We build automation for small warehouses. Our customers move plastic totes between racks and workstations by hand, in aisles that people also use. They need a mobile handler: a collaborative robot arm on a pedestal, carried by a self-driving wheeled base. It must take a tote by one end, keep it level, carry it and set it into another rack.

The totes exist: 530 x 350 x 185 mm, with side rims that overhang the walls by 12 mm. Customers will also fit their own tools, so the arm must end in a flange to ISO 9409-1-50-4-M6. Floors are dry indoor concrete.

If power fails or someone presses a stop, the arm must not sag and the tote must not fall. A stop must be within reach from either side, and a person must be able to free a stopped machine by hand. Site technicians must reach battery and electronics without taking the arm down.

We have a general machine shop with fabrication and assembly, and the usual outside suppliers of castings, plastics, finishing, electronics and drive components.

| Need | Target or limit |
|---|---|
| Yearly volume | 50 |
| Payload at the flange, gripping device included | 10 kg |
| Loaded tote | 6 kg |
| Height of the tote's rim in the racks | 1,000 to 1,700 mm |
| Tote's centre from the pedestal's axis, at all those heights | at least 1,500 mm |
| Full tote held without time limit | out to 1,300 mm |
| Base footprint | at most 900 x 650 mm |
| Height when travelling | at most 2,500 mm |
| Mass | at most 280 kg |
| Driving speed | at least 1 m/s |
| Rises and hollows in the floor | 10 mm |
| Running time per charge, from the sites' 48 V chargers | 8 h |

# The design

**A long tote on a narrow base**

The tote decides most of this. Gripped by one end, its centre lies 265 mm beyond the grip, and the arm has to hold it there, level, far outside a base 650 mm wide at most.

I start with the gripper. Hooking the hand hole would leave 6.3 x 9.81 x 0.265 = 16 N m drooping from one thin wall. Instead two angle fingers run 390 mm along the sides, under the rims, past the tote's centre. Each is pulled in by a 20 mm air cylinder: at 6 bar the rod side gives 236 mm² x 0.6 = 141 N. Rubber bumpers and an acetal pad bear on the tote's end. I estimate 3.7 kg for the gripper, which leaves 6.3 kg for the tote. Open, the fingers need about 65 mm free on each side of it.

The arm comes down on the tote at 48°, so the wrist centre stands 251 mm above the rim and 273 mm behind it. With the shoulder axis 1,566 mm above the floor, the wrist works from 315 mm below it to 385 mm above. An upper arm of 620 mm and a forearm of 585 mm then still reach 1,142 mm sideways at the worse end, which puts the tote's centre at 1,680 mm. A lifting pedestal would gain only about 60 mm there and add a sliding joint under the whole arm, so the column is fixed.

It is 114.3 x 6 mm steel pipe, 969 mm long. The worst arm moment, 353 N m, tilts its top by 353,000 x 969 / (205,000 x 3.0 million) = 0.6 mrad, or 1 mm at the tote. Stress is about 7 MPa in the plain pipe and perhaps three times that at the edges of its two cable holes, so stiffness sets the size.

**What each joint must hold**

Six axes let the tote stay level while it turns. Stretched out at shoulder height, its centre is 1.74 m from the column: 6.3 x 9.81 x 1.74 = 108 N m from the tote, 52 from the gripper and about 190 from the arm itself. I take 353 N m at J2 and 156 at J3, to be confirmed by weighing.

- J1 and J2: a 3.9 N m frameless motor and a size 32 strain wave gear at 120:1. The gear's mean limit is 281 N m and its repeated peak 459. J2 therefore lifts at full stretch on its peak rating, for seconds.
- J3: the same joint at 80:1, good for 217 N m without end. At 180°/s its motor turns at 2,400 rpm, as J1's does at 120°/s.
- J4 to J6: 0.7 N m motors and size 20 gears at 100:1, rated at 52 N m. J5 carries 33 N m from the tote, about 8 from the gripper and some 7 from the wrist: close to 50. J4 sees the same when the tote swings out sideways. J6 sees little while the tote is level.

Spring-applied brakes hold 4 x 120 = 480 N m at J2, 320 at J3 and 120 in the wrist, so nothing sags without current.

Every joint uses one stack: torque sensor, crossed roller bearing, cup gear, motor, brake and drive board around a hollow axis. The sensors let the arm feel contact. In size 32, eight M6 screws on a 40 mm circle clamp sensor and gear cup. At 459 N m the joint face must carry 459 / 0.020 = 23 kN by friction. At a plain 0.15 each screw would need 19 kN, too much for M6. A diamond-coated shim at 0.5 brings that to 5.7 kN.

The upper arm is 110 x 3 mm aluminium tube. A moment of 353 N m over its 424 mm bends it by 1.5 mrad, about 2 mm at the tote. The forearm is 80 x 2.5 mm.

**Six wheels and a floor that is not flat**

Two drive wheels on the middle axle turn the base on the spot, and four castors carry the corners. If all six were rigid, a drive wheel over a 10 mm hollow would hang in the air and neither pull nor brake. Springs would cure that but let the base sway under the arm. So each drive wheel shares a pivoting arm with its front castor. The arm swings 3° each way, which moves the wheel 12 mm from the line through the castors.

Before the arm leaves its carrying pose, spring-applied calipers grip the tails of both swinging arms, so that neither can pivot. Arm and wheels work in turn. I estimate 240 N m in reserve against tipping at full sideways stretch. Using all 650 mm would add 34 mm a side, roughly 84 N m. I keep 582 mm for the aisle.

The wheels grip up to about 22 N m each: 2 x 22 / 0.08 = 550 N, or 2.2 m/s² for 252 kg. The hub motors peak at 40 N m, so grip is the limit. Stretched, the arm and load have about 45 kg m² around J1, and the braked wheels resist an estimated 125 N m of yaw. The controller therefore holds J1 to 2.5 rad/s² at full stretch: 45 x 2.5 = 113 N m.

The 44 kg battery hangs lowest, in a pan between the side plates. Scanners at two opposite corners look through a slit between 172 and 220 mm above the floor.

**Making fifty a year**

Chassis, frame and column are laser-cut plate, sawn tube and bar, and a turned flange on top of the column, welded in jigs; bores that must line up are reamed after welding. The joint housings branch sideways and are hollow, so I have them sand cast in A356 around one core. Their seats are bored in one chucking, which keeps gear, bearing and motor on one axis. Dies for pressure casting make no sense at 50 to 100 of a kind.

The caps are injection moulded ABS with 1° of draft. The shell is vacuum formed in ABS, so its walls lean in by 3° to 4.6°. The link tubes are bonded into turned collars in a jig that sets length and twist, so a plain saw cut will do: each end has 0.4 mm of room in its collar. Gears, motors, bearings, brakes, wheels, controllers and scanners are bought.

**Lines through and around the arm**

Power and bus run from joint to joint through the hollow axes. The wrist's cable tube has a 9 mm bore, too small to add a 6 mm air hose, a 5.4 mm camera cable and a 6.5 mm supply. Those go outside: in one free loop across J1 and one across J2, then in a ribbed conduit from the shoulder to the elbow, and in a sleeve from there to the wrist.

**Building and opening it**

Joints are built on the bench. The chassis gets its running gear, battery, deck, frame and column; then the shell goes over the column, and the arm is bolted together from the base outward. All caps but the tool joint's go on once the joints' wiring is plugged in; the conduit holders, the gripper and the outside lines follow.

For service the hood comes off and the shell slides 280 mm up the column onto four swing-out rests, with its leads plugged in. The battery comes out downward with the machine jacked up. A release unit behind a side hatch, with its own battery, opens the brakes of both wheels or of one joint.

**Check against the brief**

- Volume of 50: met. The three moulds for the caps, at 50 to 150 pieces a year each, are the process that this volume supports least.
- Payload, 10 kg: met at J2 by calculation, 353 N m at full stretch on its peak rating of 459, the arm's own mass still to be weighed. Met by estimate at J4 and J5, which carry close to 50 of 52 N m by estimate: if weighing brings more, the gripper must get lighter or those drives stronger.
- Loaded tote: 6.3 kg by calculation, but the jaw springs named below must come out of the 0.3 kg to spare; the gripper is to be weighed with them.
- Rim heights and reach: met geometrically, 1,680 mm at the worse end. Sideways the need is missed until the corner feet named below keep the base from tipping. Elbow clearance to the shelves is to be tested.
- Holding without limit: 1,450 mm by estimate for J2, provided the wrist stays under its 52 N m; to be tested.
- Footprint: met without the corner feet, 794 x 582 mm. Castors and scanners fill the corners, so the feet have to stand outside them, yet within 900 x 650 mm.
- Travelling height: met, about 2.27 m.
- Mass: the planning figure is 221 kg, but the pieces add up to about 252 with a tote. Both are under 280, which leaves 28 for the corner feet; to be weighed.
- Speed: met, 860°/s on a 160 mm wheel is 1.2 m/s.
- Floor: met for driving over hollows and gentle rises, as the drive wheels follow 12 mm. At a square 10 mm edge both front castors need about 2 x 490 x 0.88 = 860 N, and the wheels grip with 550: the buyer must say if such edges occur, which would take larger castors. Missed with the arm out. A rear castor can hang free over a hollow, and the base could then rock under the arm, which the corner feet named below must stop; to be tested.
- Running time: 48 x 80 / 350 = 11 h with a new battery, fully discharged, at an estimated mean draw of 350 W; to be tested. A battery of 60 Ah would give 8.2 h when new, but fall short with age: at 80% of its capacity, and with a tenth added to the estimated draw, 8 h take 385 x 8 / (48 x 0.8) = 80 Ah. Mine holds that, with nothing to spare, and weighs about 11 kg more than the smaller one. Its case has 24 litres, so it stores 160 Wh a litre, which such packs reach. It can't be taller, as cables and plugs need the 55 mm above it, so a measured draw over 385 W must be cut. The sites' chargers plug in at either side: 80 Ah / 15 A = 5.3 h at least. Their plug and end voltage are still to be confirmed by the buyer.
- Tool flange: met, four M6 on a 50 mm circle and the 63 mm boss.
- Stops on both sides and service access: met. The stop heads stand 71 mm in from each side and 786 mm up; the raised shell's rim, at 630 mm, clears the tray's units.
- Work among people: not shown. The contact forces of arm and tote have to be measured against ISO/TS 15066, and speeds cut where they exceed it.
- Hand release: the brakes open, but moving the machine isn't shown. The wheel motors' shorted windings drag through 20:1 gears; the push has to be worked out, and the windings opened if it is too much. A key could be missing just when a machine stands, and left in the hatch it would widen the base to 595 mm. The hatch therefore has a latch with a thumb turn, which stands 10 mm proud of the shell and stays within the 582 mm.
- Arm and tote held without power: met for the arm, by its brakes; missed for the tote. At the gripper the valve shuts all its ports and the fingers stay put. Leakage over hours is to be tested, but the tote must not depend on it: each jaw needs a closing spring that keeps its finger under the rim. Air that leaks past the piston pushes the rod out with 79 mm² x 0.6 = 47 N, so the spring must pull harder than that; its force has to be worked out, as it adds to the squeeze and resists opening.

About 155 N more on the tote at full sideways reach would tip the machine, and a person leaning on it can give that. The base needs four motor-driven corner feet, which a crank can also lift, pressed to the floor before the arm leaves its carrying pose; their spread is to be worked out, and if 650 mm is too narrow, the sideways reach must come down toward 1,500 mm. The model that follows has neither these feet nor the jaw springs, and it can't be released without them.

Three weak spots stay open. While travelling, the gripper overhangs the base by about 210 mm in front, the tote by about 230 mm at one side and the wrist by about 110 mm at the other, above the scanners' plane, so their fields must be set wider by as much, and the buyer must be asked whether the aisles take about 920 mm. At the ends of travel the outside lines bend to estimated radii of 28 and 39 mm, tighter than they like, and are wearing parts: longer loops or less travel must bring them to their makers' least radii. And arm and wheels can never move together, which lengthens each cycle; is that quick enough for the customers?

design.py (build123d, millimetres) builds the pieces and their assembly, and ends with product, the parts list, where each made piece names the folder of its shop programs. Its other words: bodies: what moves as one, the first standing still; joins: how the copies of a body hold; joints: a tree, each at 0 in the pose drawn; stops: copies that meet at the end of a range; couples: gears, screws, belts and cables; rolls: how it runs on the floor; order: each copy with the way it comes from, and how far; show: about six seconds of the product at work; along: threaded on before the wire is fixed; carries: the load of its use; yearly: how many are made in a year; spec: the ratings, loads, sizes and flows of such a product; drives: what moves each axis; tools: tool points with their payload; harnesses: wires and cables with their ends, holds and runs, cut to length. Part 1 of 6:

FILE: design.py
"""Mobile tote handler: a wheeled platform, an enclosure with a column, a six-axis collaborative arm and a tote gripper."""

import math
from collections import defaultdict
from types import SimpleNamespace as Sizes

from build123d import *


UP = (Align.CENTER, Align.CENTER, Align.MIN)
DOWN = (Align.CENTER, Align.CENTER, Align.MAX)
PX, NX, PY, NY, PZ, NZ = (1, 0, 0), (-1, 0, 0), (0, 1, 0), (0, -1, 0), (0, 0, 1), (0, 0, -1)

PITCH = {2.5: 0.45, 3: 0.5, 4: 0.7, 5: 0.8, 6: 1, 8: 1.25, 10: 1.5, 12: 1, 16: 2, 25: 1.5}
CLEARANCE = {2.5: 2.9, 3: 3.4, 4: 4.5, 5: 5.5, 6: 6.6, 8: 9, 10: 11}
CAP_HEAD = {2.5: (4.5, 2), 3: (5.5, 2.5), 4: (7, 3), 5: (8.5, 4), 6: (10, 5), 8: (13, 6), 10: (16, 8)}  # ISO 4762: head, key
FIT, BOND, PRESS, LEAD_IN = 0.04, 0.1, 0.02, 0.5  # play of a pilot and of a bonded seat; grip of a bearing's seat; chamfer at every seat
WIDE_FIT, SHAFT_GRIP, CENTRING = 0.08, 0.013, 0.01  # play of a pilot over 55 across; a ground seat m5; least play of a gear's pilots, fine-turned to H6/g5
DOWEL_IN, DOWEL_GRIP, DOWEL_PLAY = 6, 0.03, 0.02  # a dowel is pressed so deep into one piece and slips into the other
# All screws go in with a medium thread locker, which also seals the threads that open into a gear's grease


def ring(pcd, count, z=0, start=0, at=(0, 0)):
    """Points of a bolt circle."""
    turns = [math.radians(start + 360 * k / count) for k in range(count)]
    return [(at[0] + pcd / 2 * math.cos(a), at[1] + pcd / 2 * math.sin(a), z) for a in turns]


def grid(xs, ys, zs):
    return [(x, y, z) for x in xs for y in ys for z in zs]


def both(value, about=0):
    return (about - value, about + value)


def drilled(at, along, d, depth, blind=False, tap=False, ream=False, counterbore=None, countersink=0):
    """A set of like holes: their mouths, the way they run, diameter and depth."""
    return Sizes(at=at, along=along if isinstance(along, list) else [along] * len(at), d=d, depth=depth, blind=blind,
                 tap=tap, ream=ream, counterbore=counterbore, countersink=countersink)


def tapped(at, along, m, depth, blind=False):
    return drilled(at, along, m, depth, blind, tap=True)


def passing(at, along, m, depth, sunk=0):
    """Clearance holes for screws of size m, with their heads sunk so deep."""
    return drilled(at, along, CLEARANCE[m], depth, counterbore=(CAP_HEAD[m][0] + 1, sunk) if sunk else None)


def dowel_seats(at, along, d=4, length=10):
    """The holes that dowels are pressed into."""
    return Sizes(**vars(drilled(at, along, d - DOWEL_GRIP, DOWEL_IN + 0.5, blind=True, ream=True)), pin=(d, length))


def dowel_holes(seats, at, along, through=0, play=DOWEL_PLAY):
    """The holes that the dowels of these seats slip into."""
    d, length = seats.pin
    return drilled(at, along, d + play, through or length - DOWEL_IN + 1, blind=not through, ream=True)


def core_hole(h):
    """Diameter and full depth of the drill that goes before a tap."""
    return math.ceil((h.d - PITCH[h.d]) * 20 - 0.01) / 20, h.depth + 2.5 * PITCH[h.d]


def radial(d, count, z, start):
    """Mouths and ways of holes that run toward the axis."""
    return ring(d, count, z, start), ring(2, count, 0, start + 180)


def moved(holes, place):
    """A set of holes, seen from the frame in which place is given."""
    return Sizes(**{**vars(holes), "at": [tuple((place * Pos(p)).position) for p in holes.at], "along": [tuple(Axis((0, 0, 0), a).located(place).direction) for a in holes.along]})


# ---------------------------------------------------------------- sizes: axes and links

COLUMN_X, MOUNT_Z = 203, 1337  # the arm's mounting face
SHOULDER_RISE, SHOULDER_OFFSET, ELBOW_OFFSET = 229, 214, 201
UPPER_ARM, FOREARM, WRIST = 620, 585, 203
POSE = {"j1": -117.4, "j2": 28.6, "j3": 114.2, "j4": -41.6, "j5": -67.2, "j6": 53}

# ---------------------------------------------------------------- sizes: joint drives

ROLLER_W, BALL_W, BALL_RISE, SEAL_W, SEAL_RISE, SHIM_T, PRELOAD_T = 15, 7, 12, 4, 7, 0.3, 1.5
CUP_Z, POT_RIM, REAR_T, BOARD_T, RING_T, READ_GAP, UPPER_POST, PLATE_T = 16.5, 4, 7, 1.6, 6, 1.6, 15, 2
RING_HUB, SET_SCREW_Z, SET_SCREW_TURN, BUSH_RISE = (4, 7), 4.6, 127, 4  # hub: wall and height
TUBE_FIT, TUBE_FLAT, GREASE_COLLAR_L, TUBE_BALL_W, TUBE_BALL_Z = 0.02, (0.4, 5), 15, 4, -5.4  # flat: deep and long; the bearing's place is under the cable plate
LIP_SEAL_W, LIP_PRESS = 4, 0.25  # the seal in a housing's mouth, and how far its lip is bent by the next link
POST_START, TAB_TURN, TAB_H, TAB_W, TAB_R = 60, 120, 24, 8, 2
RETAINER_T, RETAINER_W, RETAINER_GAP, RETAINER_GROOVE, RETAINER_LIP = 0.75, 2.2, 8, (0.8, 0.55), 2.5  # the two rings at a rotor's fixed bearing; groove: wide and deep
SEAL_LEDGE = (1, 1.5)  # the ledge that stops the shaft seal, high and thick
CUP_DOWELS, CUP_DOWEL_PLAY = 4, 0.1  # between a gear's cup and its sensor; the pilot alone centres, so any cup fits any sensor
SPOKES, WINDOW_R, NOTCH_W, NOTCH_DEEP = 4, 3.5, 14, 10
PLUG_TURNS = {"J1": 95, "J2": -33, "J3": 33, "J4": 155, "J6": 232, "J7": 205}  # 48 V twice, bus in and out, brake, gauge board
GAUGE_NETS, TORQUE_PINS = [("+3V3", "SP"), ("SP", "GND"), ("GND", "SN"), ("SN", "+3V3")], ["+3V3", "GND", "TORQUE", "SETUP"]
GAUGE_BOARD = Sizes(d=53, bore=18, pcd=45, holes_turn=67.5, rise=2, pads=22.5, plug=(-13, 12), tie=(31, 215))  # tie: circle and angle of the hole for a cable tie
TOOL_PINS = ["+24V", "OUT1", "GND", "OUT2", "OUT3", "IN1", "IN2", "IN3"]
LARGE_BOARD = Sizes(name="Large drive board", d=106, flat=44, bore=24, pcd=93, ring=44, post=30, plugs=35, motor_plug=27)
SMALL_BOARD = Sizes(name="Small drive board", d=77, flat=35, bore=18, pcd=68, ring=32, post=25, plugs=28, motor_plug=14)


def drive_sizes(**given):
    g = Sizes(**given)
    g.spline_z = CUP_Z + g.cup_l  # the circular spline seats here
    g.floor_t = g.spline_m + 3
    g.seal_z = g.spline_z + 1.5
    g.front_z = g.seal_z + SEAL_W + SEAL_LEDGE[1] + 0.5
    g.hub_z = g.front_z + BALL_W
    g.stack_z = g.hub_z + g.neck + 3.5
    g.rear_z = g.stack_z + g.stack + g.coil + 6  # the rear flange seats here
    g.brake_z = g.rear_z + REAR_T
    g.board_z = g.brake_z + g.board.post
    g.plate_z = g.board_z + BOARD_T + UPPER_POST
    g.ring_z = g.board_z + BOARD_T + READ_GAP  # the output encoder ring seats here
    g.nose_z = g.spline_z - 3  # the shaft's front end, in the wave generator
    g.pot_d, g.ledge_d, g.sleeve_d = g.spline_d + 4.4, g.stator_d - 2.4, g.stator_d + 16
    g.tab_x = max(16, g.tube_d / 2 + 9)
    g.dowels = dowel_seats(ring(g.rim_pcd, 2, -g.sensor_t, 45), PZ, *g.dowel)
    g.outer_screws = passing(ring(g.outer_pcd, 8, 0, 22.5), PZ, g.roller_m, ROLLER_W, g.roller_m + 0.4)
    g.inner_screws = passing(ring(g.inner_pcd, 8, -g.sensor_t), PZ, g.roller_m, g.sensor_t, g.sensor_t - 6)
    g.cup_screws = passing(ring(g.cup_pcd, 8, -g.sensor_t, 22.5), PZ, g.cup_m, g.sensor_t + CUP_Z - SHIM_T, g.sensor_t + CUP_Z + g.boss_t - 0.5 - 25)
    g.cup_dowels = dowel_seats(ring(g.cup_dowel_pcd, CUP_DOWELS, CUP_Z - SHIM_T), NZ, *g.cup_dowel)
    g.gauge_threads = tapped(ring(GAUGE_BOARD.pcd, 2, -g.sensor_t, g.gauge_turn - GAUGE_BOARD.holes_turn), PZ, 3, 6, True)
    g.spline_screws = passing(ring(g.spline_pcd, 16, g.spline_z - g.spline_w, 11.25), PZ, g.spline_m, g.spline_w)
    g.cam_screws = passing(ring(g.cam_pcd, 4, g.nose_z - 4, 45), PZ, g.cam_m, 4)
    g.rear_screws = passing(ring(g.stator_d + 8, 4, g.brake_z, 45), NZ, 3, REAR_T)
    g.brake_screws = passing(ring(g.brake_d - 7, 3, g.brake_z + g.brake_h, 90), NZ, 3, g.brake_h, g.brake_h - 14)
    return g


# rated: three quarters of the motor's torque times the ratio, or the gear's limit of mean torque over a cycle if less; peak: what the gear bears repeatedly.
# With 10 kg, gripper included, J2 and J3 carry 138 and 43 N m in the carrying pose, and 353 and 156 with the tote stretched level. J3 holds that without end.
# J2 gives it from its peak, for the seconds of a lift; the controller keeps each cycle's mean under 281, which holds the full tote 1.45 m out without end.
# The brakes hold a joint that has stopped. If the power fails they slip at 480, 320 and 120 N m, under the gears' momentary limits of 892, 738 and 191.
# At peak torque the gauged waists of the sensors' spokes strain by 550, 470 and 510 millionths.
SIZE_32 = drive_sizes(
    size=32, ratio=120, rated=281, peak=459, spline_d=110, spline_w=14, spline_pcd=100, spline_m=5, teeth_d=81.3, cup_l=37.8,
    boss_d=52, boss_t=7, cup_bore=26, cup_pcd=40, cup_m=6, cup_dowel_pcd=43, cup_dowel=(5, 12), cam_pcd=28.5, cam_m=3, gear_grams=(445, 178, 200),
    roller_bore=80, roller_d=143, roller_pitch=108, inner_pcd=90, outer_pcd=130, roller_m=5, roller_grams=(740, 460),
    stator_d=85, stack=38, coil=5.5, air_d=63, rotor_bore=51, torque=3.9, motor_grams=(720, 300), amps=18, neck=3.5,
    front_d=35, rear_d=30, tail_d=28, shaft_bore=22.5, tube_d=20, tube_wall=1.5, brake_d=84, brake_h=20, brake_nm=4, brake_watts=17, brake_grams=(580, 55),
    sensor_d=140, sensor_t=16, window=(103, 119), spoke_w=7, rim_pcd=129.5, dowel=(5, 12), board=LARGE_BOARD,
    gear="32", gauge_turn=22.5, tube_ball=("6704", 27, 6))
ELBOW_DRIVE = Sizes(**{**vars(SIZE_32), "gear": "32 elbow", "ratio": 80, "rated": 217, "peak": 395})  # the same joint with a faster gear set
SIZE_20 = drive_sizes(
    size=20, ratio=100, rated=52, peak=107, spline_d=70, spline_w=7.5, spline_pcd=62, spline_m=3, teeth_d=50.8, cup_l=28.8,
    boss_d=32, boss_t=4.5, cup_bore=16, cup_pcd=24, cup_m=3, cup_dowel_pcd=25, cup_dowel=(3, 10), cam_pcd=20.2, cam_m=2.5, gear_grams=(130, 56, 60),
    roller_bore=35, roller_d=95, roller_pitch=66, inner_pcd=45, outer_pcd=83, roller_m=4, roller_grams=(371, 249),
    stator_d=60, stack=14, coil=4.5, air_d=43, rotor_bore=33, torque=0.7, motor_grams=(185, 74), amps=5, neck=2,
    front_d=25, rear_d=20, tail_d=19.5, shaft_bore=15.5, tube_d=12, tube_wall=1.5, brake_d=56, brake_h=17, brake_nm=1.2, brake_watts=8, brake_grams=(190, 22),
    sensor_d=94, sensor_t=10, window=(57, 73), spoke_w=5, rim_pcd=83, dowel=(4, 10), board=SMALL_BOARD,
    gear="20", gauge_turn=0, tube_ball=("6701", 18, 3))  # the cable tube's bearing: number, diameter, grams
DRIVES = (SIZE_32, ELBOW_DRIVE, SIZE_20)
# Two dowels in each sensor's rim take the torque to the next link. Axial screws clamp the rim at J1 and in the wrist; at J2 and J3, where no driver
# could reach them, radial screws draw the coupling's thin socket onto it.
RADIAL_Z, RADIAL_M, RADIAL_N, RIM_PCD = -9, 6, 16, SIZE_20.rim_pcd

# ---------------------------------------------------------------- sizes: housings and caps
# z runs from the housing's mouth toward the cap; the branch points along +x.

WALL, SEAT_T, WEB_T, BRANCH_RING, CAP_WALL, CAP_LAP, CAP_SEAT, LUG_H = 4, 12, 5, 12, 2.5, 4, 3, 12
CAP_GAP, CAP_BOSS, CAP_DRAFT = 0.3, 1.6, math.tan(math.radians(1))


def housing_sizes(**given):
    h = Sizes(**given, more_holes=[])
    h.seat_z = h.sink + ROLLER_W + POT_RIM
    h.step_d = h.d - 2 * CAP_WALL - 0.5
    h.branch_holes = tapped([(h.branch, y, h.tee + z) for y, z, _ in ring(h.branch_pcd, h.branch_n, 0, 180 / h.branch_n)], NX, h.branch_m, 9, True)
    h.branch_dowel = dowel_seats([(h.branch, h.branch_pcd / 2, h.tee)], NX)
    h.seat_holes = tapped(ring(h.drive.outer_pcd, 8, h.seat_z, 22.5), PZ, h.drive.roller_m, SEAT_T)
    h.sleeve_holes = tapped([(x, y, h.sink + h.drive.rear_z) for x, y, _ in h.drive.rear_screws.at], NZ, 3, 7, True)
    h.lug_holes = tapped(ring(h.cap_pcd, 4, h.rim, 45), NZ, h.cap_m, LUG_H)
    h.cap_screws = passing(ring(h.cap_pcd, 4, h.top - h.rim, 45), NZ, h.cap_m, h.top - h.rim, h.top - h.rim - CAP_SEAT)
    return h


LARGE = dict(d=155, tee=78, rim=173, top=239, bevel=(26, 27), cap_pcd=120, cap_m=4, cap="Large cap", sink=0,
             branch=93, branch_d=150, branch_m=5, seal=(144, 150))
BASE_JOINT = housing_sizes(name="Base joint housing", drive=SIZE_32, branch_bore=110, branch_pcd=123, branch_n=16, **LARGE)
SHOULDER = housing_sizes(name="Shoulder housing", drive=SIZE_32, branch_bore=124, branch_pcd=138, branch_n=12, **LARGE)
ELBOW = housing_sizes(name="Elbow housing", drive=ELBOW_DRIVE, branch_bore=124, branch_pcd=138, branch_n=12, **LARGE)
WRIST_JOINT = housing_sizes(name="Wrist housing", drive=SIZE_20, d=119, tee=76, rim=150, top=236, bevel=(19, 21), cap_pcd=94, cap_m=4,
                            cap="Wrist cap", sink=7, branch=80, branch_d=115, branch_bore=92, branch_pcd=104, branch_n=12, branch_m=4, seal=(108, 114))
TOOL_JOINT = housing_sizes(name="Tool housing", drive=SIZE_20, d=102, tee=54, rim=110, top=179, bevel=(16, 18), cap_pcd=88, cap_m=3,
                           cap="Tool cap", sink=0, branch=64, branch_d=90, branch_bore=66, branch_pcd=78, branch_n=8, branch_m=4, seal=(95, 99))
BUTTON_D, BUTTON_H, CAP_TURNS = 22, 13, (270, 180, 0, 0, 0)  # the boss on the bevel of the large caps

# ---------------------------------------------------------------- sizes: base, couplings, tubes, wrist link, tool flange

SEAM, BAND_W, BAND_T = 1, 17, 1.5
BASE_D, BASE_RING_D, BASE_FOOT_T, BASE_TOP_T, BASE_PCD = 178, 196, 16, 24, 160
BASE_H = SHOULDER_RISE - SHOULDER.tee - SEAM
BASE_WALL, BASE_FALL, ENTRY_Z, ENTRY_TURN = 6, 1, 44, 70  # the top ring falls away from the seam
COUPLING_L = SHOULDER_OFFSET - SHOULDER.branch - SHOULDER.tee - SEAM
UPPER = Sizes(tube_d=110, wall=3, flange_d=156, flange_t=13, sleeve_d=120, height=42, step=14, root=1.5, housing=SHOULDER)
FORE = Sizes(tube_d=80, wall=2.5, flange_d=121, flange_t=11, sleeve_d=88, height=42, step=0, root=3.5, housing=WRIST_JOINT)
TUBE_STOP, SPIGOT, HUB_T = 5, 3, 14
TUBE_PLAY, TUBE_LAND = 0.4, (0.28, 8)  # drawn tube strays 0.25 either way; a land (its play and length) centres it in 0.2 of epoxy
OUTPUT_OUT = SIZE_20.sensor_t - WRIST_JOINT.sink  # how far a wrist joint's sensor stands out of its housing
UPPER.length = UPPER_ARM - 2 * (SHOULDER.branch + TUBE_STOP)
FORE.length = FOREARM - WRIST_JOINT.tee - SEAM - HUB_T - WRIST_JOINT.branch - 2 * TUBE_STOP
LINK_R, LINK_T, LINK_WALL, LINK_FLOOR, LINK_DRAFT, LINK_COVER_T = (64, 54), 33, 5, 6, 2, 2
LINK_RECESS, LINK_LID = 2, (105, 1.5, 4.5)  # lid: across, thick and its lap
LINK_THICK = LINK_T + WRIST_JOINT.tee + SEAM - TOOL_JOINT.branch + LINK_RECESS  # at the tool joint's end
LINK_BORES, LINK_OPENING, CAMERA_POSTS = (72, 56), 70, (18, 37)
FLANGE_D, FLANGE_L = 100, 44
ISO_BOSS, ISO_RECESS, ISO_PCD, ISO_RISE = 63, 31.5, 50, 6  # ISO 9409-1-50-4-M6
TOOL_ROOM_D, TOOL_ROOM_Z, TOOL_BOARD_D, TOOL_BOARD_PCD, TOOL_SOCKET_TURN = 72, 10, 60, 51, 0

# ---------------------------------------------------------------- sizes: platform

HALF_L, HALF_W, CORNER_R = 390, 284, 36  # the faces that the lower covers lie on
DECK_Z, DECK_T, SHELF_Z, SHELF_T, UNIT_X = 320, 10, 128, 8, 265
BAY_X, BAY_Y, BAY_Z, PAN_T, PAN_R, PAN_FLANGE = 200, 154, 36, 4, 6, 35  # jacked up under its wheel guards, the robot lets battery and pan down on a trolley
SIDE_X, SIDE_LOW, SIDE_T, SIDE_R, SIDE_FLANGE, SIDE_WINDOW = 360, 30, 6, 8, 56, (260, 70)
POST, POST_L, POST_X, SIDE_BAR, COVER_BRACKET_T = 16, 80, 215, (8, 25), 8
POST_Y = BAY_Y + SIDE_T + POST / 2
WHEEL_D, WHEEL_W, HUB_D, HUB_OUT, HUB_PCD, WHEEL_RATIO = 160, 50, 110, 24, 92, 20
# On each side an unsprung swing arm is a bogie for the drive wheel and the front castor; the castors under the column are rigid.
# The platform drives only with the arm in its carrying pose (as drawn, J1 within 30 degrees). A drive wheel then carries 445 to 490 N, grips up to 22 N m
# and follows the floor by 12 mm each way; the wheels skid at 2.2 m/s2, and the body would pitch at 2.8.
# The arm leaves that pose only when spring-applied calipers have locked both bogies, so that on a flat floor the platform stands rigid on six wheels.
# Over a hollow a rear castor can hang free, which the corner feet still to be designed must make good. On a flat floor, with the castors
# turned inward and 10 kg stretched level, 240 N m then stay in reserve against tipping: 203 in a slew at the permitted 1.5 m/s, 150 if J2's brake falls in.
SWING_X, SWING_T, SWING, BOSS_D, BOSS_L, GUARD_X = 160, 15, 3, 40, 24, 260
PIVOT_D, PIVOT_L, BUSH_D, BUSH_L, BUSH_PROUD, END_FLOAT = 20, 120, 24, 20, 0.8, 0.4
PIN_D = PIVOT_D - 0.05  # ground to e7: pressed in, the bushes close to 20.00 or 20.01 and run with 0.04 to 0.07
TAIL_W, FIN_H, BOGIE_LOCK_X, BOGIE_LOCK_Z, BOGIE_LOCK_DEEP, PAD_AIR = 44, 120, (95, 180), (140, 180), 62, 0.3
CASTOR_X, CASTOR_Y, CASTOR_D, CASTOR_W, CASTOR_H, CASTOR_TRAIL = 324, 220, 80, 30, 103, 20
CASTOR_PLATE, CASTOR_PLATE_T, CASTOR_HOLES, CASTOR_PAD_T, CASTOR_PAD_X = (100, 85), 4, (40, 30), 10, SWING_X + 45
# Between skirts and end covers a slit runs all round. What crosses it lies inboard of both scanners' axes, so each sees its whole 270 degrees.
SCANNER_AT, SCANNER_HOLES, WAIST_X, WAIST_Z = (338, -232), [(-15, 32), (-15, -32)], 322, 224
SWITCH, SWITCH_Z, SWITCH_HOLES, SWITCH_PLATE_T, KNOB_D, KNOB_L = (60, 40), 258, 24, 4, 40, 40
BATTERY, BATTERY_HOLES, CHARGE_PORT, CHARGE_WINDOW = (370, 290, 225), (150, 110), (120, 222), (both(145), (194, 262))  # x and z
PILOT_PORT = (60, -40)  # on its top, the socket that tells of a plugged charger
COVER_T, COVER_FROM, COVER_Z, SKIRT_Z, COVER_SCREW_Z = 4, 168, (220, 296), (30, 172), 234
PLINTH_T, PLINTH_Z = 1.5, (297, 356)
PANEL_X, PANEL_Z, PANEL_T, PANEL_SCREW, PANEL_WINDOW = 160, (COVER_Z[0], 318), 3, (134, 304), (84, 60, 260)

# ---------------------------------------------------------------- sizes: frame, column and enclosure

FLOOR_Z = DECK_Z + DECK_T
SILL_Y, SILL_X, SILL_W, SILL_T, SILL_BOLTS = 190, 350, 50, 12, (-335, -82, 82, 335)
HOOPS, UPRIGHT, UPRIGHT_WALL, BEAM, BEAM_WALL, BEAM_Y = (-235, 55), 30, 2, (50, 30), 4, 210
TRAY_Z, TRAY_T, TRAY_X, TRAY_Y, TRAY_BAR, BRACKET_T = 529, 4, (-345, 125), 170, 10, 3
COLUMN_D, COLUMN_WALL, COLUMN_FLANGE_T, COLUMN_SOCKET, COLUMN_BORE = 114.3, 6, 14, 3, 96
FOOT, FOOT_T, FOOT_BOLT_X, GUSSET, GUSSET_T, OUTLET_Z = (220, 430), 15, 85, (85, 150), 8, (430, 480)
OUTLET_D, TRAY_WAY, TRAY_WAY_W, TRAY_WAY_R, TRAY_WAYS_Y, GROMMET_T = 25, (-110, -70), 66, 8, (-111, -37, 37, 111), 1
SHELL_Z, SHELL_T, SHELL_RIM, SHELL_LEAN, SHELL_R = 350, 3, (397, 291), (4.6, 3), 40
# For service the bezel and the hood come off, and the shell slides up the column with its leads plugged in. Four rests on the tray are swung out under its rim;
# the tray's units then lie open, and the arm controller draws out between the front uprights.
SHELL_LIFT, REST_X, REST_Y, REST_W, REST_T = 280, (-328, 108), 153, 25, 4
CREASE_Z, CREASE_TILT, BEVEL_LEAN, TOP_Z, TOP_TILT = 680, 3.5, (28, 22, 48), 735, 5.5  # bevels: front, sides, back
HOOD_T, HOOD_H, HOOD_RISE, HOOD_X, HOOD_Y, HOOD_TAPER, HOOD_NOSE, HOOD_LEAN = 3, 88, 7.5, (-338, 322), 160, 11.5, 35, 5
HOOD_SEAM, HOOD_GAP, GLUE_LINE, COLUMN_RING = 198, 6, 0.12, (126, 10)
BEZEL_X, BEZEL_W, BEZEL_T, BEZEL_R, BEZEL_LIP, BEZEL_CORNER = -190, 150, 3, 6, 40, 30
DISPLAY_X, DISPLAY_WINDOW, START_X, HOOD_SCREW = -232, (18, 65), -272, (-218, 60)
MAGNET_X, MAGNET_D = -205, 10  # two magnets hold the bezel on the hood's brackets; under it lie the hood's screws, and under the hood the shell's
STOP_Y, STOP_SEAT, ANTENNA_AT, ANTENNA_L = 220, (44, 12, 32), (258, -232), 170  # seat: across its top, high, lean
HATCH, HATCH_Z, HATCH_LAP, HATCH_T, DOOR, DOOR_DOWN, DOOR_GAP, LOCK_DOWN = (256, 268), 509, 16, 4, (198, 200), 7, 1.5, 20
FAN, FAN_PITCH, FAN_X = (120, 25), 105, 63

# ---------------------------------------------------------------- sizes: gripper and tote
# The origin is the middle of the tote's gripped rim, z up, the tote toward -y.

TOOL_AT, TOOL_SLANT = (0, 71, 27), 48
GRIP_X, GRIP_Y, GRIP_Z, GRIP_T, NOTCH_Y, CHEEK_X, ADAPTER = 225, (10, 104), 10, 8, 60, 52, (70, 10)
TRUSS_TOP, TRUSS_END, WING_TOP = (100, 68), 22, (115, 45)
CAMERA_HEAD = (26, 18, 13)
RAIL_Y, RAIL_L, RAIL_PITCH, CARRIAGE_X, CARRIAGE_H, CARRIAGE_HOLES = 35, 430, 40, 125, 16, 12.5
JAW_T, JAW_STROKE, CYLINDER_Y, CYLINDER_L, CYLINDER_W, CYLINDER_HOLES, ROD_OUT = 10, 50, 76, 87, 35.5, 11, 9
SQUEEZE, SPIGOT_D, SPIGOT_L = 3, 20, 8  # the stroke that is left when the fingers meet the tote; the adapter's centring spigot
FINGER, FINGER_T, FINGER_Y = 30, 3, (-390, 62)
BUMPERS_X, PAD_Z, PAD_H, PAD_T = (-165, -103, 103, 165), -85, 30, 10
TOTE, TOTE_RIM, TOTE_LIP, TOTE_T, TOTE_DRAFT, HAND_HOLE = (350, 530, 185), 24, 12, 3, 2, (117, 26)
CHEEK_TOP, CHEEK_BACK, VALVE, VALVE_Y, PORTS_X = 58, -32, (84, 18, 44), 22, (15, 77)

# ---------------------------------------------------------------- sizes: dress pack

STRAP_W, STRAP_T, CONDUIT_D, CONDUIT_BORE, HOLDER_RISE = 16, 1.5, 33.5, 25, 44
BUCKLE, BUCKLE_TURN = (4, 14, 19), -42
CLAMP_Z, CLAMP_W = -63, 10
CLAMP_FOOT = SHOULDER.d / 2 + 3
CLAMP_SCREWS = passing(grid([CLAMP_FOOT], both(17), [12]), NX, 4, 6)  # into the solid ring behind the output bearing
CLAMP_PLACE = Rot(0, 0, -90) * Pos(0, 0, CLAMP_Z)
SHOULDER.more_holes = [moved(tapped([(SHOULDER.d / 2, y, z) for _, y, z in CLAMP_SCREWS.at], NX, 4, 10.5, True), Pos(0, 0, SHOULDER.tee) * CLAMP_PLACE)]
# In the column the lines are tied to a bar and let down with it; heights are from the arm's mounting face
TIE_BAR_W, TIE_BAR_T, TIE_BAR_FOOT, TIE_BAR_FEET_Z, TIES_Z = 12, 8, 30, (-635, -545), (-600, -330)
GLAND_L, LINES_D = 24, 12.5
CLIP_AT, CLIP_BORE, CLIP_TAB = (135, 25), 13.5, -14
LOOP_CLIP_PLACE = Rot(0, 0, 135) * Pos(BASE_JOINT.d / 2, 0, CLAMP_Z + 12) * Rot(-70, 0, 0) * Pos(0, 0, -CLIP_TAB)  # behind the base joint, between the two loops
BASE_JOINT.more_holes = [moved(tapped([(0, 0, CLIP_TAB)], NX, 4, 8, True), Pos(0, 0, BASE_JOINT.tee) * LOOP_CLIP_PLACE)]
DECK_CLIPS = {"Wheel supply": (110, -20, 8.5), "Arm supply": (170, 25, 8.5), "Converter supply": (170, 70, 6.5), "Contactors": (170, -62, 5),
              "Wheel bus": (-42, 70, 5), "Scanner 1": (150, -105, 5), "Scanner 2": (-42, 30, 5), "Ranges 1": (115, -82, 5),
              "Ranges 2": (-42, 105, 5), "Wheel speeds": (-42, -48, 6.5), "Wheel stop": (-42, -75, 5), "Wheel release": (-42, -105, 5)}  # x, y, bore
SIDE_CLIPS = {"Wheel motor": (-160, 225, 8.5), "Bogie lock": (-138, 178, 5)}  # x, z, bore
# What the straps go round; each holder's bore, its place along the link and its angle round it
STRAPPED_D = {"Upper arm": UPPER.tube_d, "Elbow": WRIST_JOINT.d, "Forearm": FORE.tube_d}
HOLDERS = {"Conduit holder": Sizes(link="Upper arm", bore=CONDUIT_D, far=147, turn=-100),
           "Conduit guide": Sizes(link="Upper arm", bore=42, far=474, turn=-98),
           "Elbow holder": Sizes(link="Elbow", bore=CONDUIT_D, far=68, turn=135),
           "Forearm holder": Sizes(link="Forearm", bore=CLIP_BORE, far=452, turn=84)}

# Cut lengths of the harnesses, run by run
FREE_LENGTHS = {
    "Battery": [210], "Main supply": [80], "Wheel supply": [215, 455], "Arm supply": [160, 225], "Converter supply": [495, 165], "Contactors": [510, 165],
    "Wheel bus": [420, 300], "Arm network": [335], "Arm stop": [325], "Wheel stop": [485, 300], "Wheel speeds": [465, 295], "Charger interlock": [460],
    "Release state": [310], "Arm release": [250], "Wheel release": [190, 300], "Router network": [120], "Safety network": [140], "Computer supply": [135],
    "Router supply": [255], "Safety supply": [130], "Compressor": [345], "Scanner 1": [485, 300], "Scanner 2": [515, 430], "Ranges 1": [440, 345],
    "Ranges 2": [420, 420], "Stop 1": [490], "Stop 2": [580], "Antenna": [700], "Display": [315], "Start": [360], "Fans": [310, 310],
    **{f"{name} {side}": runs for side in (1, 2) for name, runs in (("Wheel motor", [225, 255]), ("Bogie lock", [245, 265]), ("Charging", [195]))},
    **{f"J{n} {name}": large if n <= 3 else small for n in range(1, 7) for name, large, small in (
        ("motor", [130], [100]), ("brake", [80], [65]), ("torque", [15, 234 if n == 3 else 242, 35], [15, 195, 30]), *((f"gauge {k + 1}", [45], [15]) for k in range(SPOKES)))},
    "J1 supply": [540, 545, 272, 355, 406, 49, 75], "J2 supply": [56, 165, 425, 49, 75], "J3 supply": [60, 165, 705, 56, 105], "J4 supply": [52, 50, 395, 55, 95],
    "J5 supply": [22, 45, 758, 55, 95], "J6 supply": [22, 45, 523, 55, 95], "Tool supply": [22, 45, 217, 68, 68], "Tool socket": [32],
    "Jaw air 1": [135], "Jaw air 2": [200], "Jaw air 3": [135], "Jaw air 4": [200], "Jaw switch 1": [130], "Jaw switch 2": [130], "Tote sensor": [165],
    "Gripper": [210], "Dress pack": [320, 330, 280, 315, 272, 360, 165, 850, 470, 203, 955, 600, 520, 165, 205, 625, 95, 70, 210]}

# ---------------------------------------------------------------- features that many pieces share

def broken(profile):
    """A turned profile of (diameter, z) or (diameter, z, chamfer) as (radius, z), with its chamfers cut."""
    corners, points = [Vector(p[0] / 2, p[1]) for p in profile], []
    for k, (p, here) in enumerate(zip(profile, corners)):
        beside = (corners[k - 1], corners[(k + 1) % len(corners)])
        points += [here + (other - here).normalized() * p[2] for other in beside] if len(p) > 2 else [here]
    return [(p.X, p.Y) for p in points]


def half_section(profile, blend=0):
    with BuildSketch(Plane.XZ) as sketch:
        with BuildLine():
            Polyline(*broken(profile), close=True)
        make_face()
        if blend:
            fillet(sketch.vertices(), blend)
    return sketch.sketch


def drill(*sets):
    """Cuts sets of holes in the part that is being built."""
    for h in sets:
        mouths = [Plane(at, z_dir=along) for at, along in zip(h.at, h.along)]
        with Locations(*mouths):
            Cylinder(h.d / 2, h.depth, align=UP, mode=Mode.SUBTRACT)
            if h.tap and h.blind:
                Cylinder(core_hole(h)[0] / 2, core_hole(h)[1], align=UP, mode=Mode.SUBTRACT)
            if h.counterbore:
                Cylinder(h.counterbore[0] / 2, h.counterbore[1], align=UP, mode=Mode.SUBTRACT)
            if h.countersink:
                Cone(h.countersink / 2, 1, h.countersink / 2 - 1, align=UP, mode=Mode.SUBTRACT)


def turned(profile, *sets):
    with BuildPart() as part:
        revolve(half_section(profile), Axis.Z)
        drill(*sets)
    return part.part


def sleeve(bore, d, length, edge=0):
    tip = (edge,) if edge else ()
    return turned([(bore, 0), (d, 0, *tip), (d, length, *tip), (bore, length)])


def plate(outline, thickness, *sets):
    with BuildPart() as part:
        extrude(outline, thickness, dir=PZ)
        drill(*sets)
    return part.part


def threads_for(screws, z, m, depth, blind=False):
    """The tapped holes that a set of screws along z goes into."""
    return tapped([(x, y, z) for x, y, _ in screws.at], screws.along, m, depth, blind)


# ---------------------------------------------------------------- joint housings and caps

def housing_seats(h):
    """The bores that are turned from the mouth: output bearing, front flange and stator."""
    g = h.drive
    mouth, seat, stack = max(h.d - 10, g.roller_d + 0.6), g.roller_d, h.sink + g.stack_z
    front = [(mouth, 0), (mouth, h.sink + 10), (g.roller_d + 0.6, h.sink + 10), (seat, h.sink + 10.5), (seat, h.seat_z),
             (g.pot_d + 0.6, h.seat_z), (g.pot_d + 0.6, h.seat_z + SEAT_T)]
    stator = [(g.stator_d + 1.1, stack - 1), (g.stator_d + BOND / 2, stack - 0.5), (g.stator_d + BOND / 2, stack + g.stack),
              (g.ledge_d, stack + g.stack), (g.ledge_d, h.sink + g.rear_z)]
    return list(dict.fromkeys(front)), stator


def seal_seat(h):
    return [(h.seal[1] + 0.6, 0), (h.seal[1], LEAD_IN), (h.seal[1], LIP_SEAL_W)]


def housing_skin(h, stock=0):
    with BuildPart() as skin:
        with Locations((0, 0, -stock)):
            Cylinder(h.d / 2, h.rim + 2 * stock, align=UP, rotation=(0, 0, 180))
        with Locations(Plane((0, 0, h.tee), x_dir=PZ, z_dir=PX)):
            Cylinder(h.branch_d / 2, h.branch + stock, align=UP)
        fillet(skin.edges().filter_by(GeomType.BSPLINE), 2)
    return skin.part


def housing_room(h, stock=0):
    """The hollow of a housing; with stock, as its core leaves it."""
    g, (front, stator) = h.drive, housing_seats(h)
    inside, back, web, rear = h.d - 2 * WALL, front[-1][1], h.sink + g.stack_z + g.stack / 2, stator[-1][1] + stock
    if stock:
        front = [(front[0][0] - 2 * stock, -stock), (front[0][0] - 2 * stock, front[1][1] - stock - 1), (g.roller_d - 2 * stock, front[1][1] - stock),
                 (g.roller_d - 2 * stock, h.seat_z - stock), (front[-1][0] - 2 * stock, h.seat_z - stock), (front[-1][0] - 2 * stock, back)]
        stator = [(g.ledge_d - stock, stator[0][1]), (g.ledge_d - stock, rear)]
    land = g.outer_pcd + 2.4 * g.roller_m
    relief = [(land, back), (inside, back - 6)] if inside - land > 14 else [(inside, back)]
    with BuildPart() as room:
        with Locations(Plane((0, 0, h.tee), x_dir=PZ, z_dir=PX)):
            Cylinder(h.branch_d / 2 - WALL, h.branch - BRANCH_RING - 2, align=UP)
        split(bisect_by=Plane.XY.offset(h.tee - h.branch_bore / 2 + 4))
        with Locations(Plane((0, 0, h.tee), x_dir=PZ, z_dir=PX)):
            Cylinder(h.branch_bore / 2 - 2, h.branch + stock, align=UP)
        Cylinder(h.d / 2, back - 0.5, align=UP, rotation=(0, 0, 180), mode=Mode.SUBTRACT)
        Cylinder(inside / 2 - 0.5, h.rim, align=UP, rotation=(0, 0, 180), mode=Mode.SUBTRACT)
        barrel = [(0, -stock), *front, *relief, (inside, web - WEB_T / 2, 2), (g.sleeve_d, web - WEB_T / 2, 2), (g.sleeve_d, stator[0][1]), *stator,
                  (g.sleeve_d, rear), (g.sleeve_d, web + WEB_T / 2, 2), (inside, web + WEB_T / 2, 2), (inside, h.rim - 11), (inside - 4, h.rim - 8),
                  (inside - 4, h.rim + stock), (0, h.rim + stock)]
        revolve(half_section(barrel).rotate(Axis.Z, 170), Axis.Z)
        with BuildSketch(Plane.XY.offset(h.rim - LUG_H)):  # lugs for the cap's screws
            with PolarLocations(h.cap_pcd / 2 + 10, 4, 45):
                SlotCenterToCenter(20, 2.4 * h.cap_m)
        extrude(amount=LUG_H + stock, mode=Mode.SUBTRACT)
    return room.part


def make_housing(h):
    g = h.drive
    with BuildPart() as part:
        add(housing_skin(h))
        add(housing_room(h), mode=Mode.SUBTRACT)
        revolve(half_section([(h.step_d, h.rim - CAP_LAP), (h.d + 2, h.rim - CAP_LAP), (h.d + 2, h.rim), (h.step_d, h.rim)]), Axis.Z, mode=Mode.SUBTRACT)
        revolve(half_section([(0, 0), *seal_seat(h), (0, LIP_SEAL_W)]), Axis.Z, mode=Mode.SUBTRACT)
        with Locations(Plane((h.branch, 0, h.tee), z_dir=NX)):  # pilot bore of the branch
            Cylinder(h.branch_bore / 2, SPIGOT + 1, align=UP, mode=Mode.SUBTRACT)
        with Locations((g.stator_d / 2 + 2, 0, h.sink + g.rear_z)):  # way out for the motor's leads
            Box(14, NOTCH_W, NOTCH_DEEP, align=DOWN, mode=Mode.SUBTRACT)
        drill(h.seat_holes, h.sleeve_holes, h.lug_holes, h.branch_holes, h.branch_dowel, *h.more_holes)
    return part.part


def cap_body(h, wall=0):
    """The outside of a cap; with wall, the room under it."""
    high, (across, down), low = h.top - h.rim, h.bevel, CAP_GAP - CAP_LAP
    crease = high - down - 0.4 * wall
    with BuildPart() as body:
        with BuildSketch(Plane.XZ) as half:
            Polygon((0, low), (h.d / 2 - wall, low), (h.d / 2 - wall - CAP_DRAFT * (crease - low), crease), (h.d / 2 - across - 0.4 * wall, high - wall), (0, high - wall), align=None)
            fillet([v for v in half.vertices() if v.X > 1 and v.Y > 1], 6 - wall)
        revolve(axis=Axis.Z)
        if h.d == SHOULDER.d:
            with Locations((BUTTON_D / 2 + 2 - h.d / 2, 0, high - down)):
                Cone(BUTTON_D / 2 - wall, BUTTON_D / 2 - wall - 1, BUTTON_H - wall, align=UP)
    return body.part


def cap_wells(h, wall=0):
    """The wells that sink the screws; with wall, the bosses round them."""
    floor, r, high = 0 if wall else CAP_SEAT, h.cap_screws.counterbore[0] / 2 + wall, h.top - h.rim + 1
    with BuildPart() as wells:
        with Locations(*ring(h.cap_pcd, 4, floor, 45)):
            Cone(r, r + 0.6 * CAP_DRAFT * (high - floor), high - floor, align=UP)
            if not wall:
                Cylinder(h.cap_screws.d / 2, CAP_SEAT, align=DOWN)
        if wall and h.cap_pcd / 2 + r > h.d / 2 - CAP_WALL:  # webs fill the wedges where a boss touches the wall
            with BuildSketch():
                with PolarLocations(h.cap_pcd / 2 + r, 4, 45):
                    Rectangle(2 * r, 2 * r - 0.8)
            extrude(amount=high, taper=-0.6)
    return wells.part


def make_cap(h):
    with BuildPart() as part:
        add(cap_body(h))
        add(cap_body(h, CAP_WALL) - cap_wells(h, CAP_BOSS), mode=Mode.SUBTRACT)
        add(cap_wells(h), mode=Mode.SUBTRACT)
    return part.part


# ---------------------------------------------------------------- what a joint holds: made pieces
# A profile runs from the bore at its low end, up the outside and back down the inside.

def front_flange_profile(g):
    """The seal's seat opens toward the gear. While it is empty, a tubular anvil reaches through it and backs the bearing's inner ring as the shaft is pressed in."""
    ledge, stop = g.front_d + SEAL_RISE - 2 * SEAL_LEDGE[0], g.seal_z + SEAL_W
    seal, ball, floor, top = g.front_d + SEAL_RISE, g.front_d + BALL_RISE - PRESS, g.spline_z + g.floor_t, g.hub_z + RETAINER_LIP
    return [(g.spline_d, ROLLER_W, 1), (g.roller_d - CENTRING, ROLLER_W, LEAD_IN), (g.roller_d - CENTRING, ROLLER_W + POT_RIM, LEAD_IN), (g.pot_d, ROLLER_W + POT_RIM),
            (g.pot_d, floor, LEAD_IN), (ball + 6, floor), (ball + 6, top, LEAD_IN), (ball, top, 0.3), (ball, g.front_z), (seal, g.front_z),
            (seal, stop + SEAL_LEDGE[1]), (ledge, stop + SEAL_LEDGE[1]), (ledge, stop), (seal, stop), (seal, g.seal_z, LEAD_IN), (g.teeth_d + 3, g.seal_z),
            (g.teeth_d + 3, g.spline_z), (g.spline_d, g.spline_z)]


def front_flange_holes(g):
    return [passing(ring(g.outer_pcd, 8, ROLLER_W, 22.5), PZ, g.roller_m, POT_RIM), threads_for(g.spline_screws, g.spline_z, g.spline_m, g.floor_t)]


def retainer_d(g):
    return g.front_d + BALL_RISE + 2 * RETAINER_GROOVE[1]


def make_front_flange(g):
    with BuildPart() as part:
        revolve(half_section(front_flange_profile(g)), Axis.Z)
        with Locations((0, 0, g.hub_z)):
            Cylinder(retainer_d(g) / 2, RETAINER_GROOVE[0], align=UP, mode=Mode.SUBTRACT)
        drill(*front_flange_holes(g))
    return part.part


def rear_flange_profile(g):
    ball, d, low = g.rear_d + BALL_RISE + FIT / 2, g.board.pcd + 8, g.rear_z - 3
    return [(ball, low, LEAD_IN), (g.ledge_d - WIDE_FIT, low, LEAD_IN), (g.ledge_d - WIDE_FIT, g.rear_z), (d, g.rear_z, LEAD_IN), (d, g.brake_z, LEAD_IN),
            (g.rear_d + 4, g.brake_z, 0.3), (g.rear_d + 4, low + BALL_W + PRELOAD_T), (ball, low + BALL_W + PRELOAD_T)]


def rear_flange_holes(g):
    return [g.rear_screws, threads_for(g.brake_screws, g.brake_z, 3, REAR_T + 3), tapped(ring(g.board.pcd, 3, g.brake_z, POST_START), NZ, 3, REAR_T)]


def make_rear_flange(g):
    return turned(rear_flange_profile(g), *rear_flange_holes(g))


def rotor_shaft_profile(g, stock=0):
    """stock: what the lathe leaves on the two bearing seats."""
    front, rear, seat, end = g.front_d + SHAFT_GRIP + stock, g.rear_d + SHAFT_GRIP + stock, g.rotor_bore - BOND / 2, g.board_z - READ_GAP - 2
    return [(g.shaft_bore, g.nose_z), (front, g.nose_z, LEAD_IN + stock / 2), (front, g.hub_z), (g.front_d + 3.5, g.hub_z), (g.front_d + 3.5, g.hub_z + g.neck),
            (g.rotor_bore + 3, g.hub_z + g.neck, 0.3), (g.rotor_bore + 3, g.stack_z - 2, 0.3), (seat, g.stack_z - 2), (seat, g.stack_z + g.stack - 2, LEAD_IN),
            (g.rear_d + 3.5, g.stack_z + g.stack - 2), (g.rear_d + 3.5, g.rear_z - 3), (rear, g.rear_z - 3), (rear, g.brake_z),
            (g.tail_d, g.brake_z + 1), (g.tail_d, end, LEAD_IN), (g.shaft_bore, end)]


def rotor_shaft_holes(g):
    return [threads_for(g.cam_screws, g.nose_z, g.cam_m, 7, True)]


def shaft_flat(g):
    return g.tail_d / 2 - 0.8


def shaft_groove_d(g):
    return g.front_d - 2 * RETAINER_GROOVE[1]


def make_rotor_shaft(g):
    root, start = shaft_groove_d(g), g.front_z - RETAINER_GROOVE[0]
    with BuildPart() as part:
        revolve(half_section(rotor_shaft_profile(g)), Axis.Z)
        groove = [(root, start), (g.front_d + 1, start), (g.front_d + 1, g.front_z), (root, g.front_z)]  # for the ring before the fixed bearing
        revolve(half_section(groove), Axis.Z, mode=Mode.SUBTRACT)
        with Locations((shaft_flat(g), 0, g.brake_z + 2)):  # the flat that drives the brake's hub
            Box(5, g.tail_d, 40, align=(Align.MIN, Align.CENTER, Align.MIN), mode=Mode.SUBTRACT)
        drill(*rotor_shaft_holes(g))
    return part.part


O_RING_Z, O_RING_CORD, O_GROOVE_W, O_GROOVE_DEEP = 3, 1.5, 2, 1.2


def torque_sensor_profile(g):
    d, spigot, land, pilot = g.sensor_d - WIDE_FIT, g.roller_bore - CENTRING, g.roller_pitch - 7, g.cup_bore - CENTRING
    return [(g.tube_d - 2 * g.tube_wall, -g.sensor_t, 1), (d, -g.sensor_t, 0.6), (d, -SEAM, LEAD_IN), (land, -SEAM), (land, 0), (spigot, 0), (spigot, 7.5, 1),
            (g.boss_d, 7.5), (g.boss_d, CUP_Z - SHIM_T, 0.3), (pilot, CUP_Z - SHIM_T), (pilot, CUP_Z + 2.5, 0.3), (g.tube_d + BOND, CUP_Z + 2.5, 0.3),
            (g.tube_d + BOND, 0), (g.tube_d - 2 * g.tube_wall, 0)]


def torque_sensor_holes(g):
    axial = tapped(ring(g.rim_pcd, 8, -g.sensor_t, 22.5), PZ, g.roller_m, g.sensor_t - SEAM)
    across = tapped(*radial(g.sensor_d, RADIAL_N, RADIAL_Z, 180 / RADIAL_N), RADIAL_M, 11)
    return [g.inner_screws, g.cup_screws, g.dowels, g.gauge_threads, axial, *([] if g is SIZE_20 else [across])]


def rim_dowel_holes(g, z, through=0):
    """In the face at z that the sensor of drive g stands on."""
    return dowel_holes(g.dowels, [(x, y, z) for x, y, _ in g.dowels.at], NZ, through)


def sensor_windows(g):
    with BuildSketch() as sketch:
        Circle(g.window[1] / 2)
        Circle(g.window[0] / 2, mode=Mode.SUBTRACT)
        with PolarLocations(g.sensor_d / 4, SPOKES):
            Rectangle(g.sensor_d / 2, g.spoke_w, mode=Mode.SUBTRACT)
        fillet(sketch.vertices(), WINDOW_R)
    return sketch.sketch


def make_torque_sensor(g):
    """The output flange: its hub takes the cup and the bearing's inner ring, four gauged spokes carry the rim."""
    root = g.roller_bore - 2 * O_GROOVE_DEEP
    with BuildPart() as part:
        revolve(half_section(torque_sensor_profile(g)), Axis.Z)
        groove = [(root, O_RING_Z), (g.roller_bore, O_RING_Z), (g.roller_bore, O_RING_Z + O_GROOVE_W), (root, O_RING_Z + O_GROOVE_W)]
        revolve(half_section(groove), Axis.Z, mode=Mode.SUBTRACT)
        extrude(sensor_windows(g), g.sensor_t, dir=NZ, mode=Mode.SUBTRACT)
        drill(*torque_sensor_holes(g), g.cup_dowels)
    return part.part


def friction_shim_outline(g):
    with BuildSketch() as sketch:
        Circle(g.boss_d / 2)
        Circle(g.cup_bore / 2 + 0.6, mode=Mode.SUBTRACT)
        with PolarLocations(g.cup_pcd / 2, 8, 22.5):
            Circle(CLEARANCE[g.cup_m] / 2, mode=Mode.SUBTRACT)
        with PolarLocations(g.cup_dowel_pcd / 2, CUP_DOWELS):
            Circle(g.cup_dowel[0] / 2 + CUP_DOWEL_PLAY, mode=Mode.SUBTRACT)
    return sketch.sketch


def make_friction_shim(g):
    """Diamond grit in its nickel coat gives the friction of 0.5 by which the cup's eight screws carry the joint's torque without play.
    Four dowels pass through it, and take the peaks should grease creep in and lower the friction."""
    return plate(friction_shim_outline(g), SHIM_T)

def cable_tube_profile(g):
    """The foot is bonded in the sensor. The collar leaves a quarter of a millimetre in the rotor shaft, which keeps the grease in the gear.
    One seat takes the encoder ring and the bearing beside it, and its shoulder sets the ring's reading gap."""
    bore, collar, body, seat = g.tube_d - 2 * g.tube_wall, g.shaft_bore - 0.5, g.shaft_bore - 1, g.tube_d - TUBE_FIT
    neck, top = g.spline_z + GREASE_COLLAR_L, g.plate_z + TUBE_BALL_Z + TUBE_BALL_W - 0.3
    return [(bore, 0, 0.4), (g.tube_d, 0, 0.3), (g.tube_d, g.spline_z - 2), (collar, g.spline_z), (collar, neck), (body, neck + 1), (body, g.ring_z), (seat, g.ring_z),
            (seat, top, 0.3), (bore, top, 0.4)]


def tube_flat(g):
    """The middle of the flat on which the encoder ring's set screw bears."""
    return Vector(g.tube_d / 2 - TUBE_FLAT[0], 0, g.ring_z + SET_SCREW_Z)


def make_cable_tube(g):
    with BuildPart() as part:
        revolve(half_section(cable_tube_profile(g)).rotate(Axis.Z, 180), Axis.Z)
        with Locations(tube_flat(g)):
            Box(2, g.tube_d, TUBE_FLAT[1], align=(Align.MIN, Align.CENTER, Align.CENTER), mode=Mode.SUBTRACT)
    return part.part


def cable_plate_outline(g, tab=0):
    """Three arms to the spacers, and the root of the tie tab; tab: its length in the flat."""
    with BuildSketch() as sketch:
        Circle(g.tube_d / 2 + 5.5)
        with PolarLocations(g.board.pcd / 4, 3, POST_START):
            SlotCenterToCenter(g.board.pcd / 2, 9)
        Rectangle(g.tab_x - TAB_R + tab, TAB_W, align=(Align.MIN, Align.CENTER))
        with PolarLocations(g.board.pcd / 2, 3, POST_START):
            Circle(CLEARANCE[3] / 2, mode=Mode.SUBTRACT)
    return sketch.sketch


def cable_plate_holes(g):
    return [drilled([(0, 0, 0)], PZ, g.tube_d + BUSH_RISE, PLATE_T, ream=True)]


def make_cable_plate(g):
    root = g.tab_x - TAB_R
    with BuildPart() as part:
        extrude(cable_plate_outline(g), PLATE_T)
        with BuildSketch(Plane.XZ):
            with Locations((root, PLATE_T + TAB_R)):
                Circle(TAB_R + PLATE_T)
                Circle(TAB_R, mode=Mode.SUBTRACT)
                Rectangle(10, 10, align=(Align.MIN, Align.MAX), mode=Mode.INTERSECT)
            with Locations((g.tab_x, PLATE_T + TAB_R)):
                Rectangle(PLATE_T, TAB_H - PLATE_T - TAB_R, align=Align.MIN)
        extrude(amount=TAB_W / 2, both=True)
        drill(*cable_plate_holes(g))
    return part.part


def tube_bush_profile(g):
    ball, seat, mouth, top, floor = g.tube_ball[1] - PRESS, g.tube_d + BUSH_RISE + 0.06, g.tube_d - 2 * g.tube_wall, PLATE_T + 1, TUBE_BALL_Z + TUBE_BALL_W
    flange, relief = g.tube_ball[1] + 4, g.tube_ball[1] - 2
    return [(ball, TUBE_BALL_Z, 0.3), (flange, TUBE_BALL_Z, 0.3), (flange, 0), (seat, 0), (seat, top, LEAD_IN), (mouth + 4, top), (mouth + 1.2, top - 0.6), (mouth, top - 2),
            (mouth, floor + 0.3), (relief, floor + 0.3), (relief, floor), (ball, floor)]


def make_tube_bush(g):
    """It holds the cable tube's bearing under the plate, and leads the wires into the tube. The bearing centres the plate before its screws are tightened."""
    return turned(tube_bush_profile(g))


GAUGE_BOARD_SCREWS = passing(ring(GAUGE_BOARD.pcd, 2, BOARD_T, GAUGE_BOARD.holes_turn), NZ, 3, BOARD_T)
GAUGE_BOARD_HOLES = drilled([*GAUGE_BOARD_SCREWS.at, *ring(GAUGE_BOARD.tie[0], 1, BOARD_T, GAUGE_BOARD.tie[1])], NZ, 3.2, BOARD_T)


def make_gauge_board():
    """It turns with the torque sensor, closes the gauges' bridge and digitises it."""
    with BuildPart() as part:
        add(sleeve(GAUGE_BOARD.bore, GAUGE_BOARD.d, BOARD_T))
        drill(GAUGE_BOARD_HOLES)
    return part.part


def make_drive_board(b):
    with BuildPart() as part:
        with BuildSketch():
            Circle(b.d / 2)
            with Locations((b.flat, 0)):  # wires from the branch pass here
                Rectangle(b.d, b.d, align=(Align.MIN, Align.CENTER), mode=Mode.SUBTRACT)
            Circle(b.bore / 2, mode=Mode.SUBTRACT)
            with PolarLocations(b.pcd / 2, 3, POST_START):
                Circle(1.6, mode=Mode.SUBTRACT)
        extrude(amount=BOARD_T)
    return part.part


# ---------------------------------------------------------------- what a joint holds: bought pieces

def make_circular_spline(g):
    low, bore = g.spline_z - g.spline_w, g.teeth_d + 0.2
    return turned([(bore, low), (g.spline_d, low, 0.7), (g.spline_d, g.spline_z, 0.7), (bore, g.spline_z)], g.spline_screws)


def cup_threads(g):
    return threads_for(g.cup_screws, CUP_Z, g.cup_m, g.boss_t)


def cup_dowel_holes(g):
    return dowel_holes(g.cup_dowels, [(x, y, CUP_Z) for x, y, _ in g.cup_dowels.at], PZ, g.boss_t, CUP_DOWEL_PLAY)


def make_flexspline(g):
    """It is ordered with its boss tapped for the screws and reamed for the dowels."""
    d, teeth = g.teeth_d - 1.4, g.spline_z - g.spline_w
    return turned([(g.cup_bore, CUP_Z, 0.3), (g.boss_d, CUP_Z), (g.boss_d, CUP_Z + 0.5), (d, CUP_Z + 0.5, 2.5), (d, teeth - 1), (d + 1, teeth), (d + 1, g.spline_z),
                   (d - 1.6, g.spline_z), (d - 1.6, CUP_Z + 1.3, 2), (g.boss_d, CUP_Z + 1.3), (g.boss_d, CUP_Z + g.boss_t), (g.cup_bore, CUP_Z + g.boss_t)],
                  cup_threads(g), cup_dowel_holes(g))


def make_wave_generator(g):
    d, low, high = g.teeth_d - 3.6, g.spline_z - g.spline_w, g.spline_z - 0.3
    race, ball = 0.82 * g.teeth_d, 0.05 * g.teeth_d
    return turned([(g.shaft_bore, g.nose_z - 4), (g.front_d + 4, g.nose_z - 4), (g.front_d + 4, low), (race - ball, low), (race - ball, low + 2), (race + ball, low + 2),
                   (race + ball, low), (d, low, 0.3), (d, high, 0.3), (g.front_d + FIT, high, 0.3), (g.front_d + FIT, g.nose_z), (g.shaft_bore, g.nose_z)], g.cam_screws)


def make_roller_outer(g):
    bore = g.roller_pitch + 0.1
    return turned([(bore, 0), (g.roller_d - CENTRING, 0, 0.6), (g.roller_d - CENTRING, ROLLER_W, 0.6), (bore, ROLLER_W), (bore, 11), (bore + 7, 7.5), (bore, 4)], g.outer_screws)


def roller_threads(g):
    return threads_for(g.inner_screws, 0, g.roller_m, ROLLER_W)


def make_roller_inner(g):
    d = g.roller_pitch - 0.1
    return turned([(g.roller_bore, 0, 0.6), (d, 0), (d, 4), (d + 7, 7.5), (d, 11), (d, ROLLER_W), (g.roller_bore, ROLLER_W, 0.6)], roller_threads(g))


def make_stator(g):
    outer, inner = g.stator_d - 4.4, g.air_d + 2.6
    with BuildPart() as part:
        revolve(half_section([(g.air_d, 0), (inner, 0), (inner, -g.coil, 1), (outer, -g.coil, 1), (outer, 0), (g.stator_d, 0), (g.stator_d, g.stack, 0.4),
                              (outer, g.stack), (outer, g.stack + g.coil), (inner, g.stack + g.coil, 1), (inner, g.stack), (g.air_d, g.stack)]), Axis.Z)
        with PolarLocations(g.air_d / 2, 18, 10):  # mouths of the slots
            Box(2.2, 1.2, g.stack, align=UP, mode=Mode.SUBTRACT)
    return part.part


def make_rotor(g):
    d = g.air_d - 1.2
    with BuildPart() as part:
        revolve(half_section([(g.rotor_bore, -2, LEAD_IN), (d, -2), (d, g.stack + 2), (g.rotor_bore, g.stack + 2)]), Axis.Z)
        with Locations((0, 0, -2)):
            with PolarLocations(d / 2, 20, 9):  # between the magnets
                Box(4, 0.6, g.stack + 4, align=UP, mode=Mode.SUBTRACT)
    return part.part


def ball_track(d):
    return [(d, 0), (d, 2), (d + 3, BALL_W / 2), (d, BALL_W - 2), (d, BALL_W)]


def make_ball_inner(bore):
    return turned([(bore, 0, LEAD_IN), *ball_track(bore + 3.9), (bore, BALL_W, LEAD_IN)])


def make_ball_outer(bore):
    return turned([(bore + BALL_RISE, 0, 0.4), (bore + BALL_RISE, BALL_W, 0.4), *reversed(ball_track(bore + 4))])


def make_tube_ball_ring(g, inner):
    face, track = g.tube_d if inner else g.tube_ball[1], (g.tube_d + g.tube_ball[1]) / 2 - (0.85 if inner else 0.75)
    return turned([(face, TUBE_BALL_W, 0.2), (face, 0, 0.2), (track, 0), (track, 1), (track + 1.6, TUBE_BALL_W / 2), (track, TUBE_BALL_W - 1), (track, TUBE_BALL_W)])


def make_seam_seal(h):
    """Pressed into a housing's mouth; its lip leans outward across the seam and wipes the next link's turned face."""
    bore, d, tip = h.seal[0], h.seal[1] + 0.3, -SEAM - LIP_PRESS
    return turned([(bore, 1), (d - 2.6, tip), (d - 1.8, tip), (bore + 1.4, 1), (d, 1), (d, LIP_SEAL_W, LEAD_IN), (bore, LIP_SEAL_W)])


def open_ring(across):
    with BuildPart() as part:
        add(sleeve(across - 2 * RETAINER_W, across, RETAINER_T))
        Box(across, RETAINER_GAP, 2 * RETAINER_T, align=(Align.MIN, Align.CENTER, Align.CENTER), mode=Mode.SUBTRACT)
    return part.part


def make_retaining_ring(g):
    return open_ring(retainer_d(g))


def make_shaft_ring(g):
    """It takes the wave generator's thrust while the load drives the gear."""
    return open_ring(shaft_groove_d(g) + 2 * RETAINER_W)


def make_preload_spring(g):
    return sleeve(g.rear_d + 6, g.rear_d + BALL_RISE - 1, PRELOAD_T)
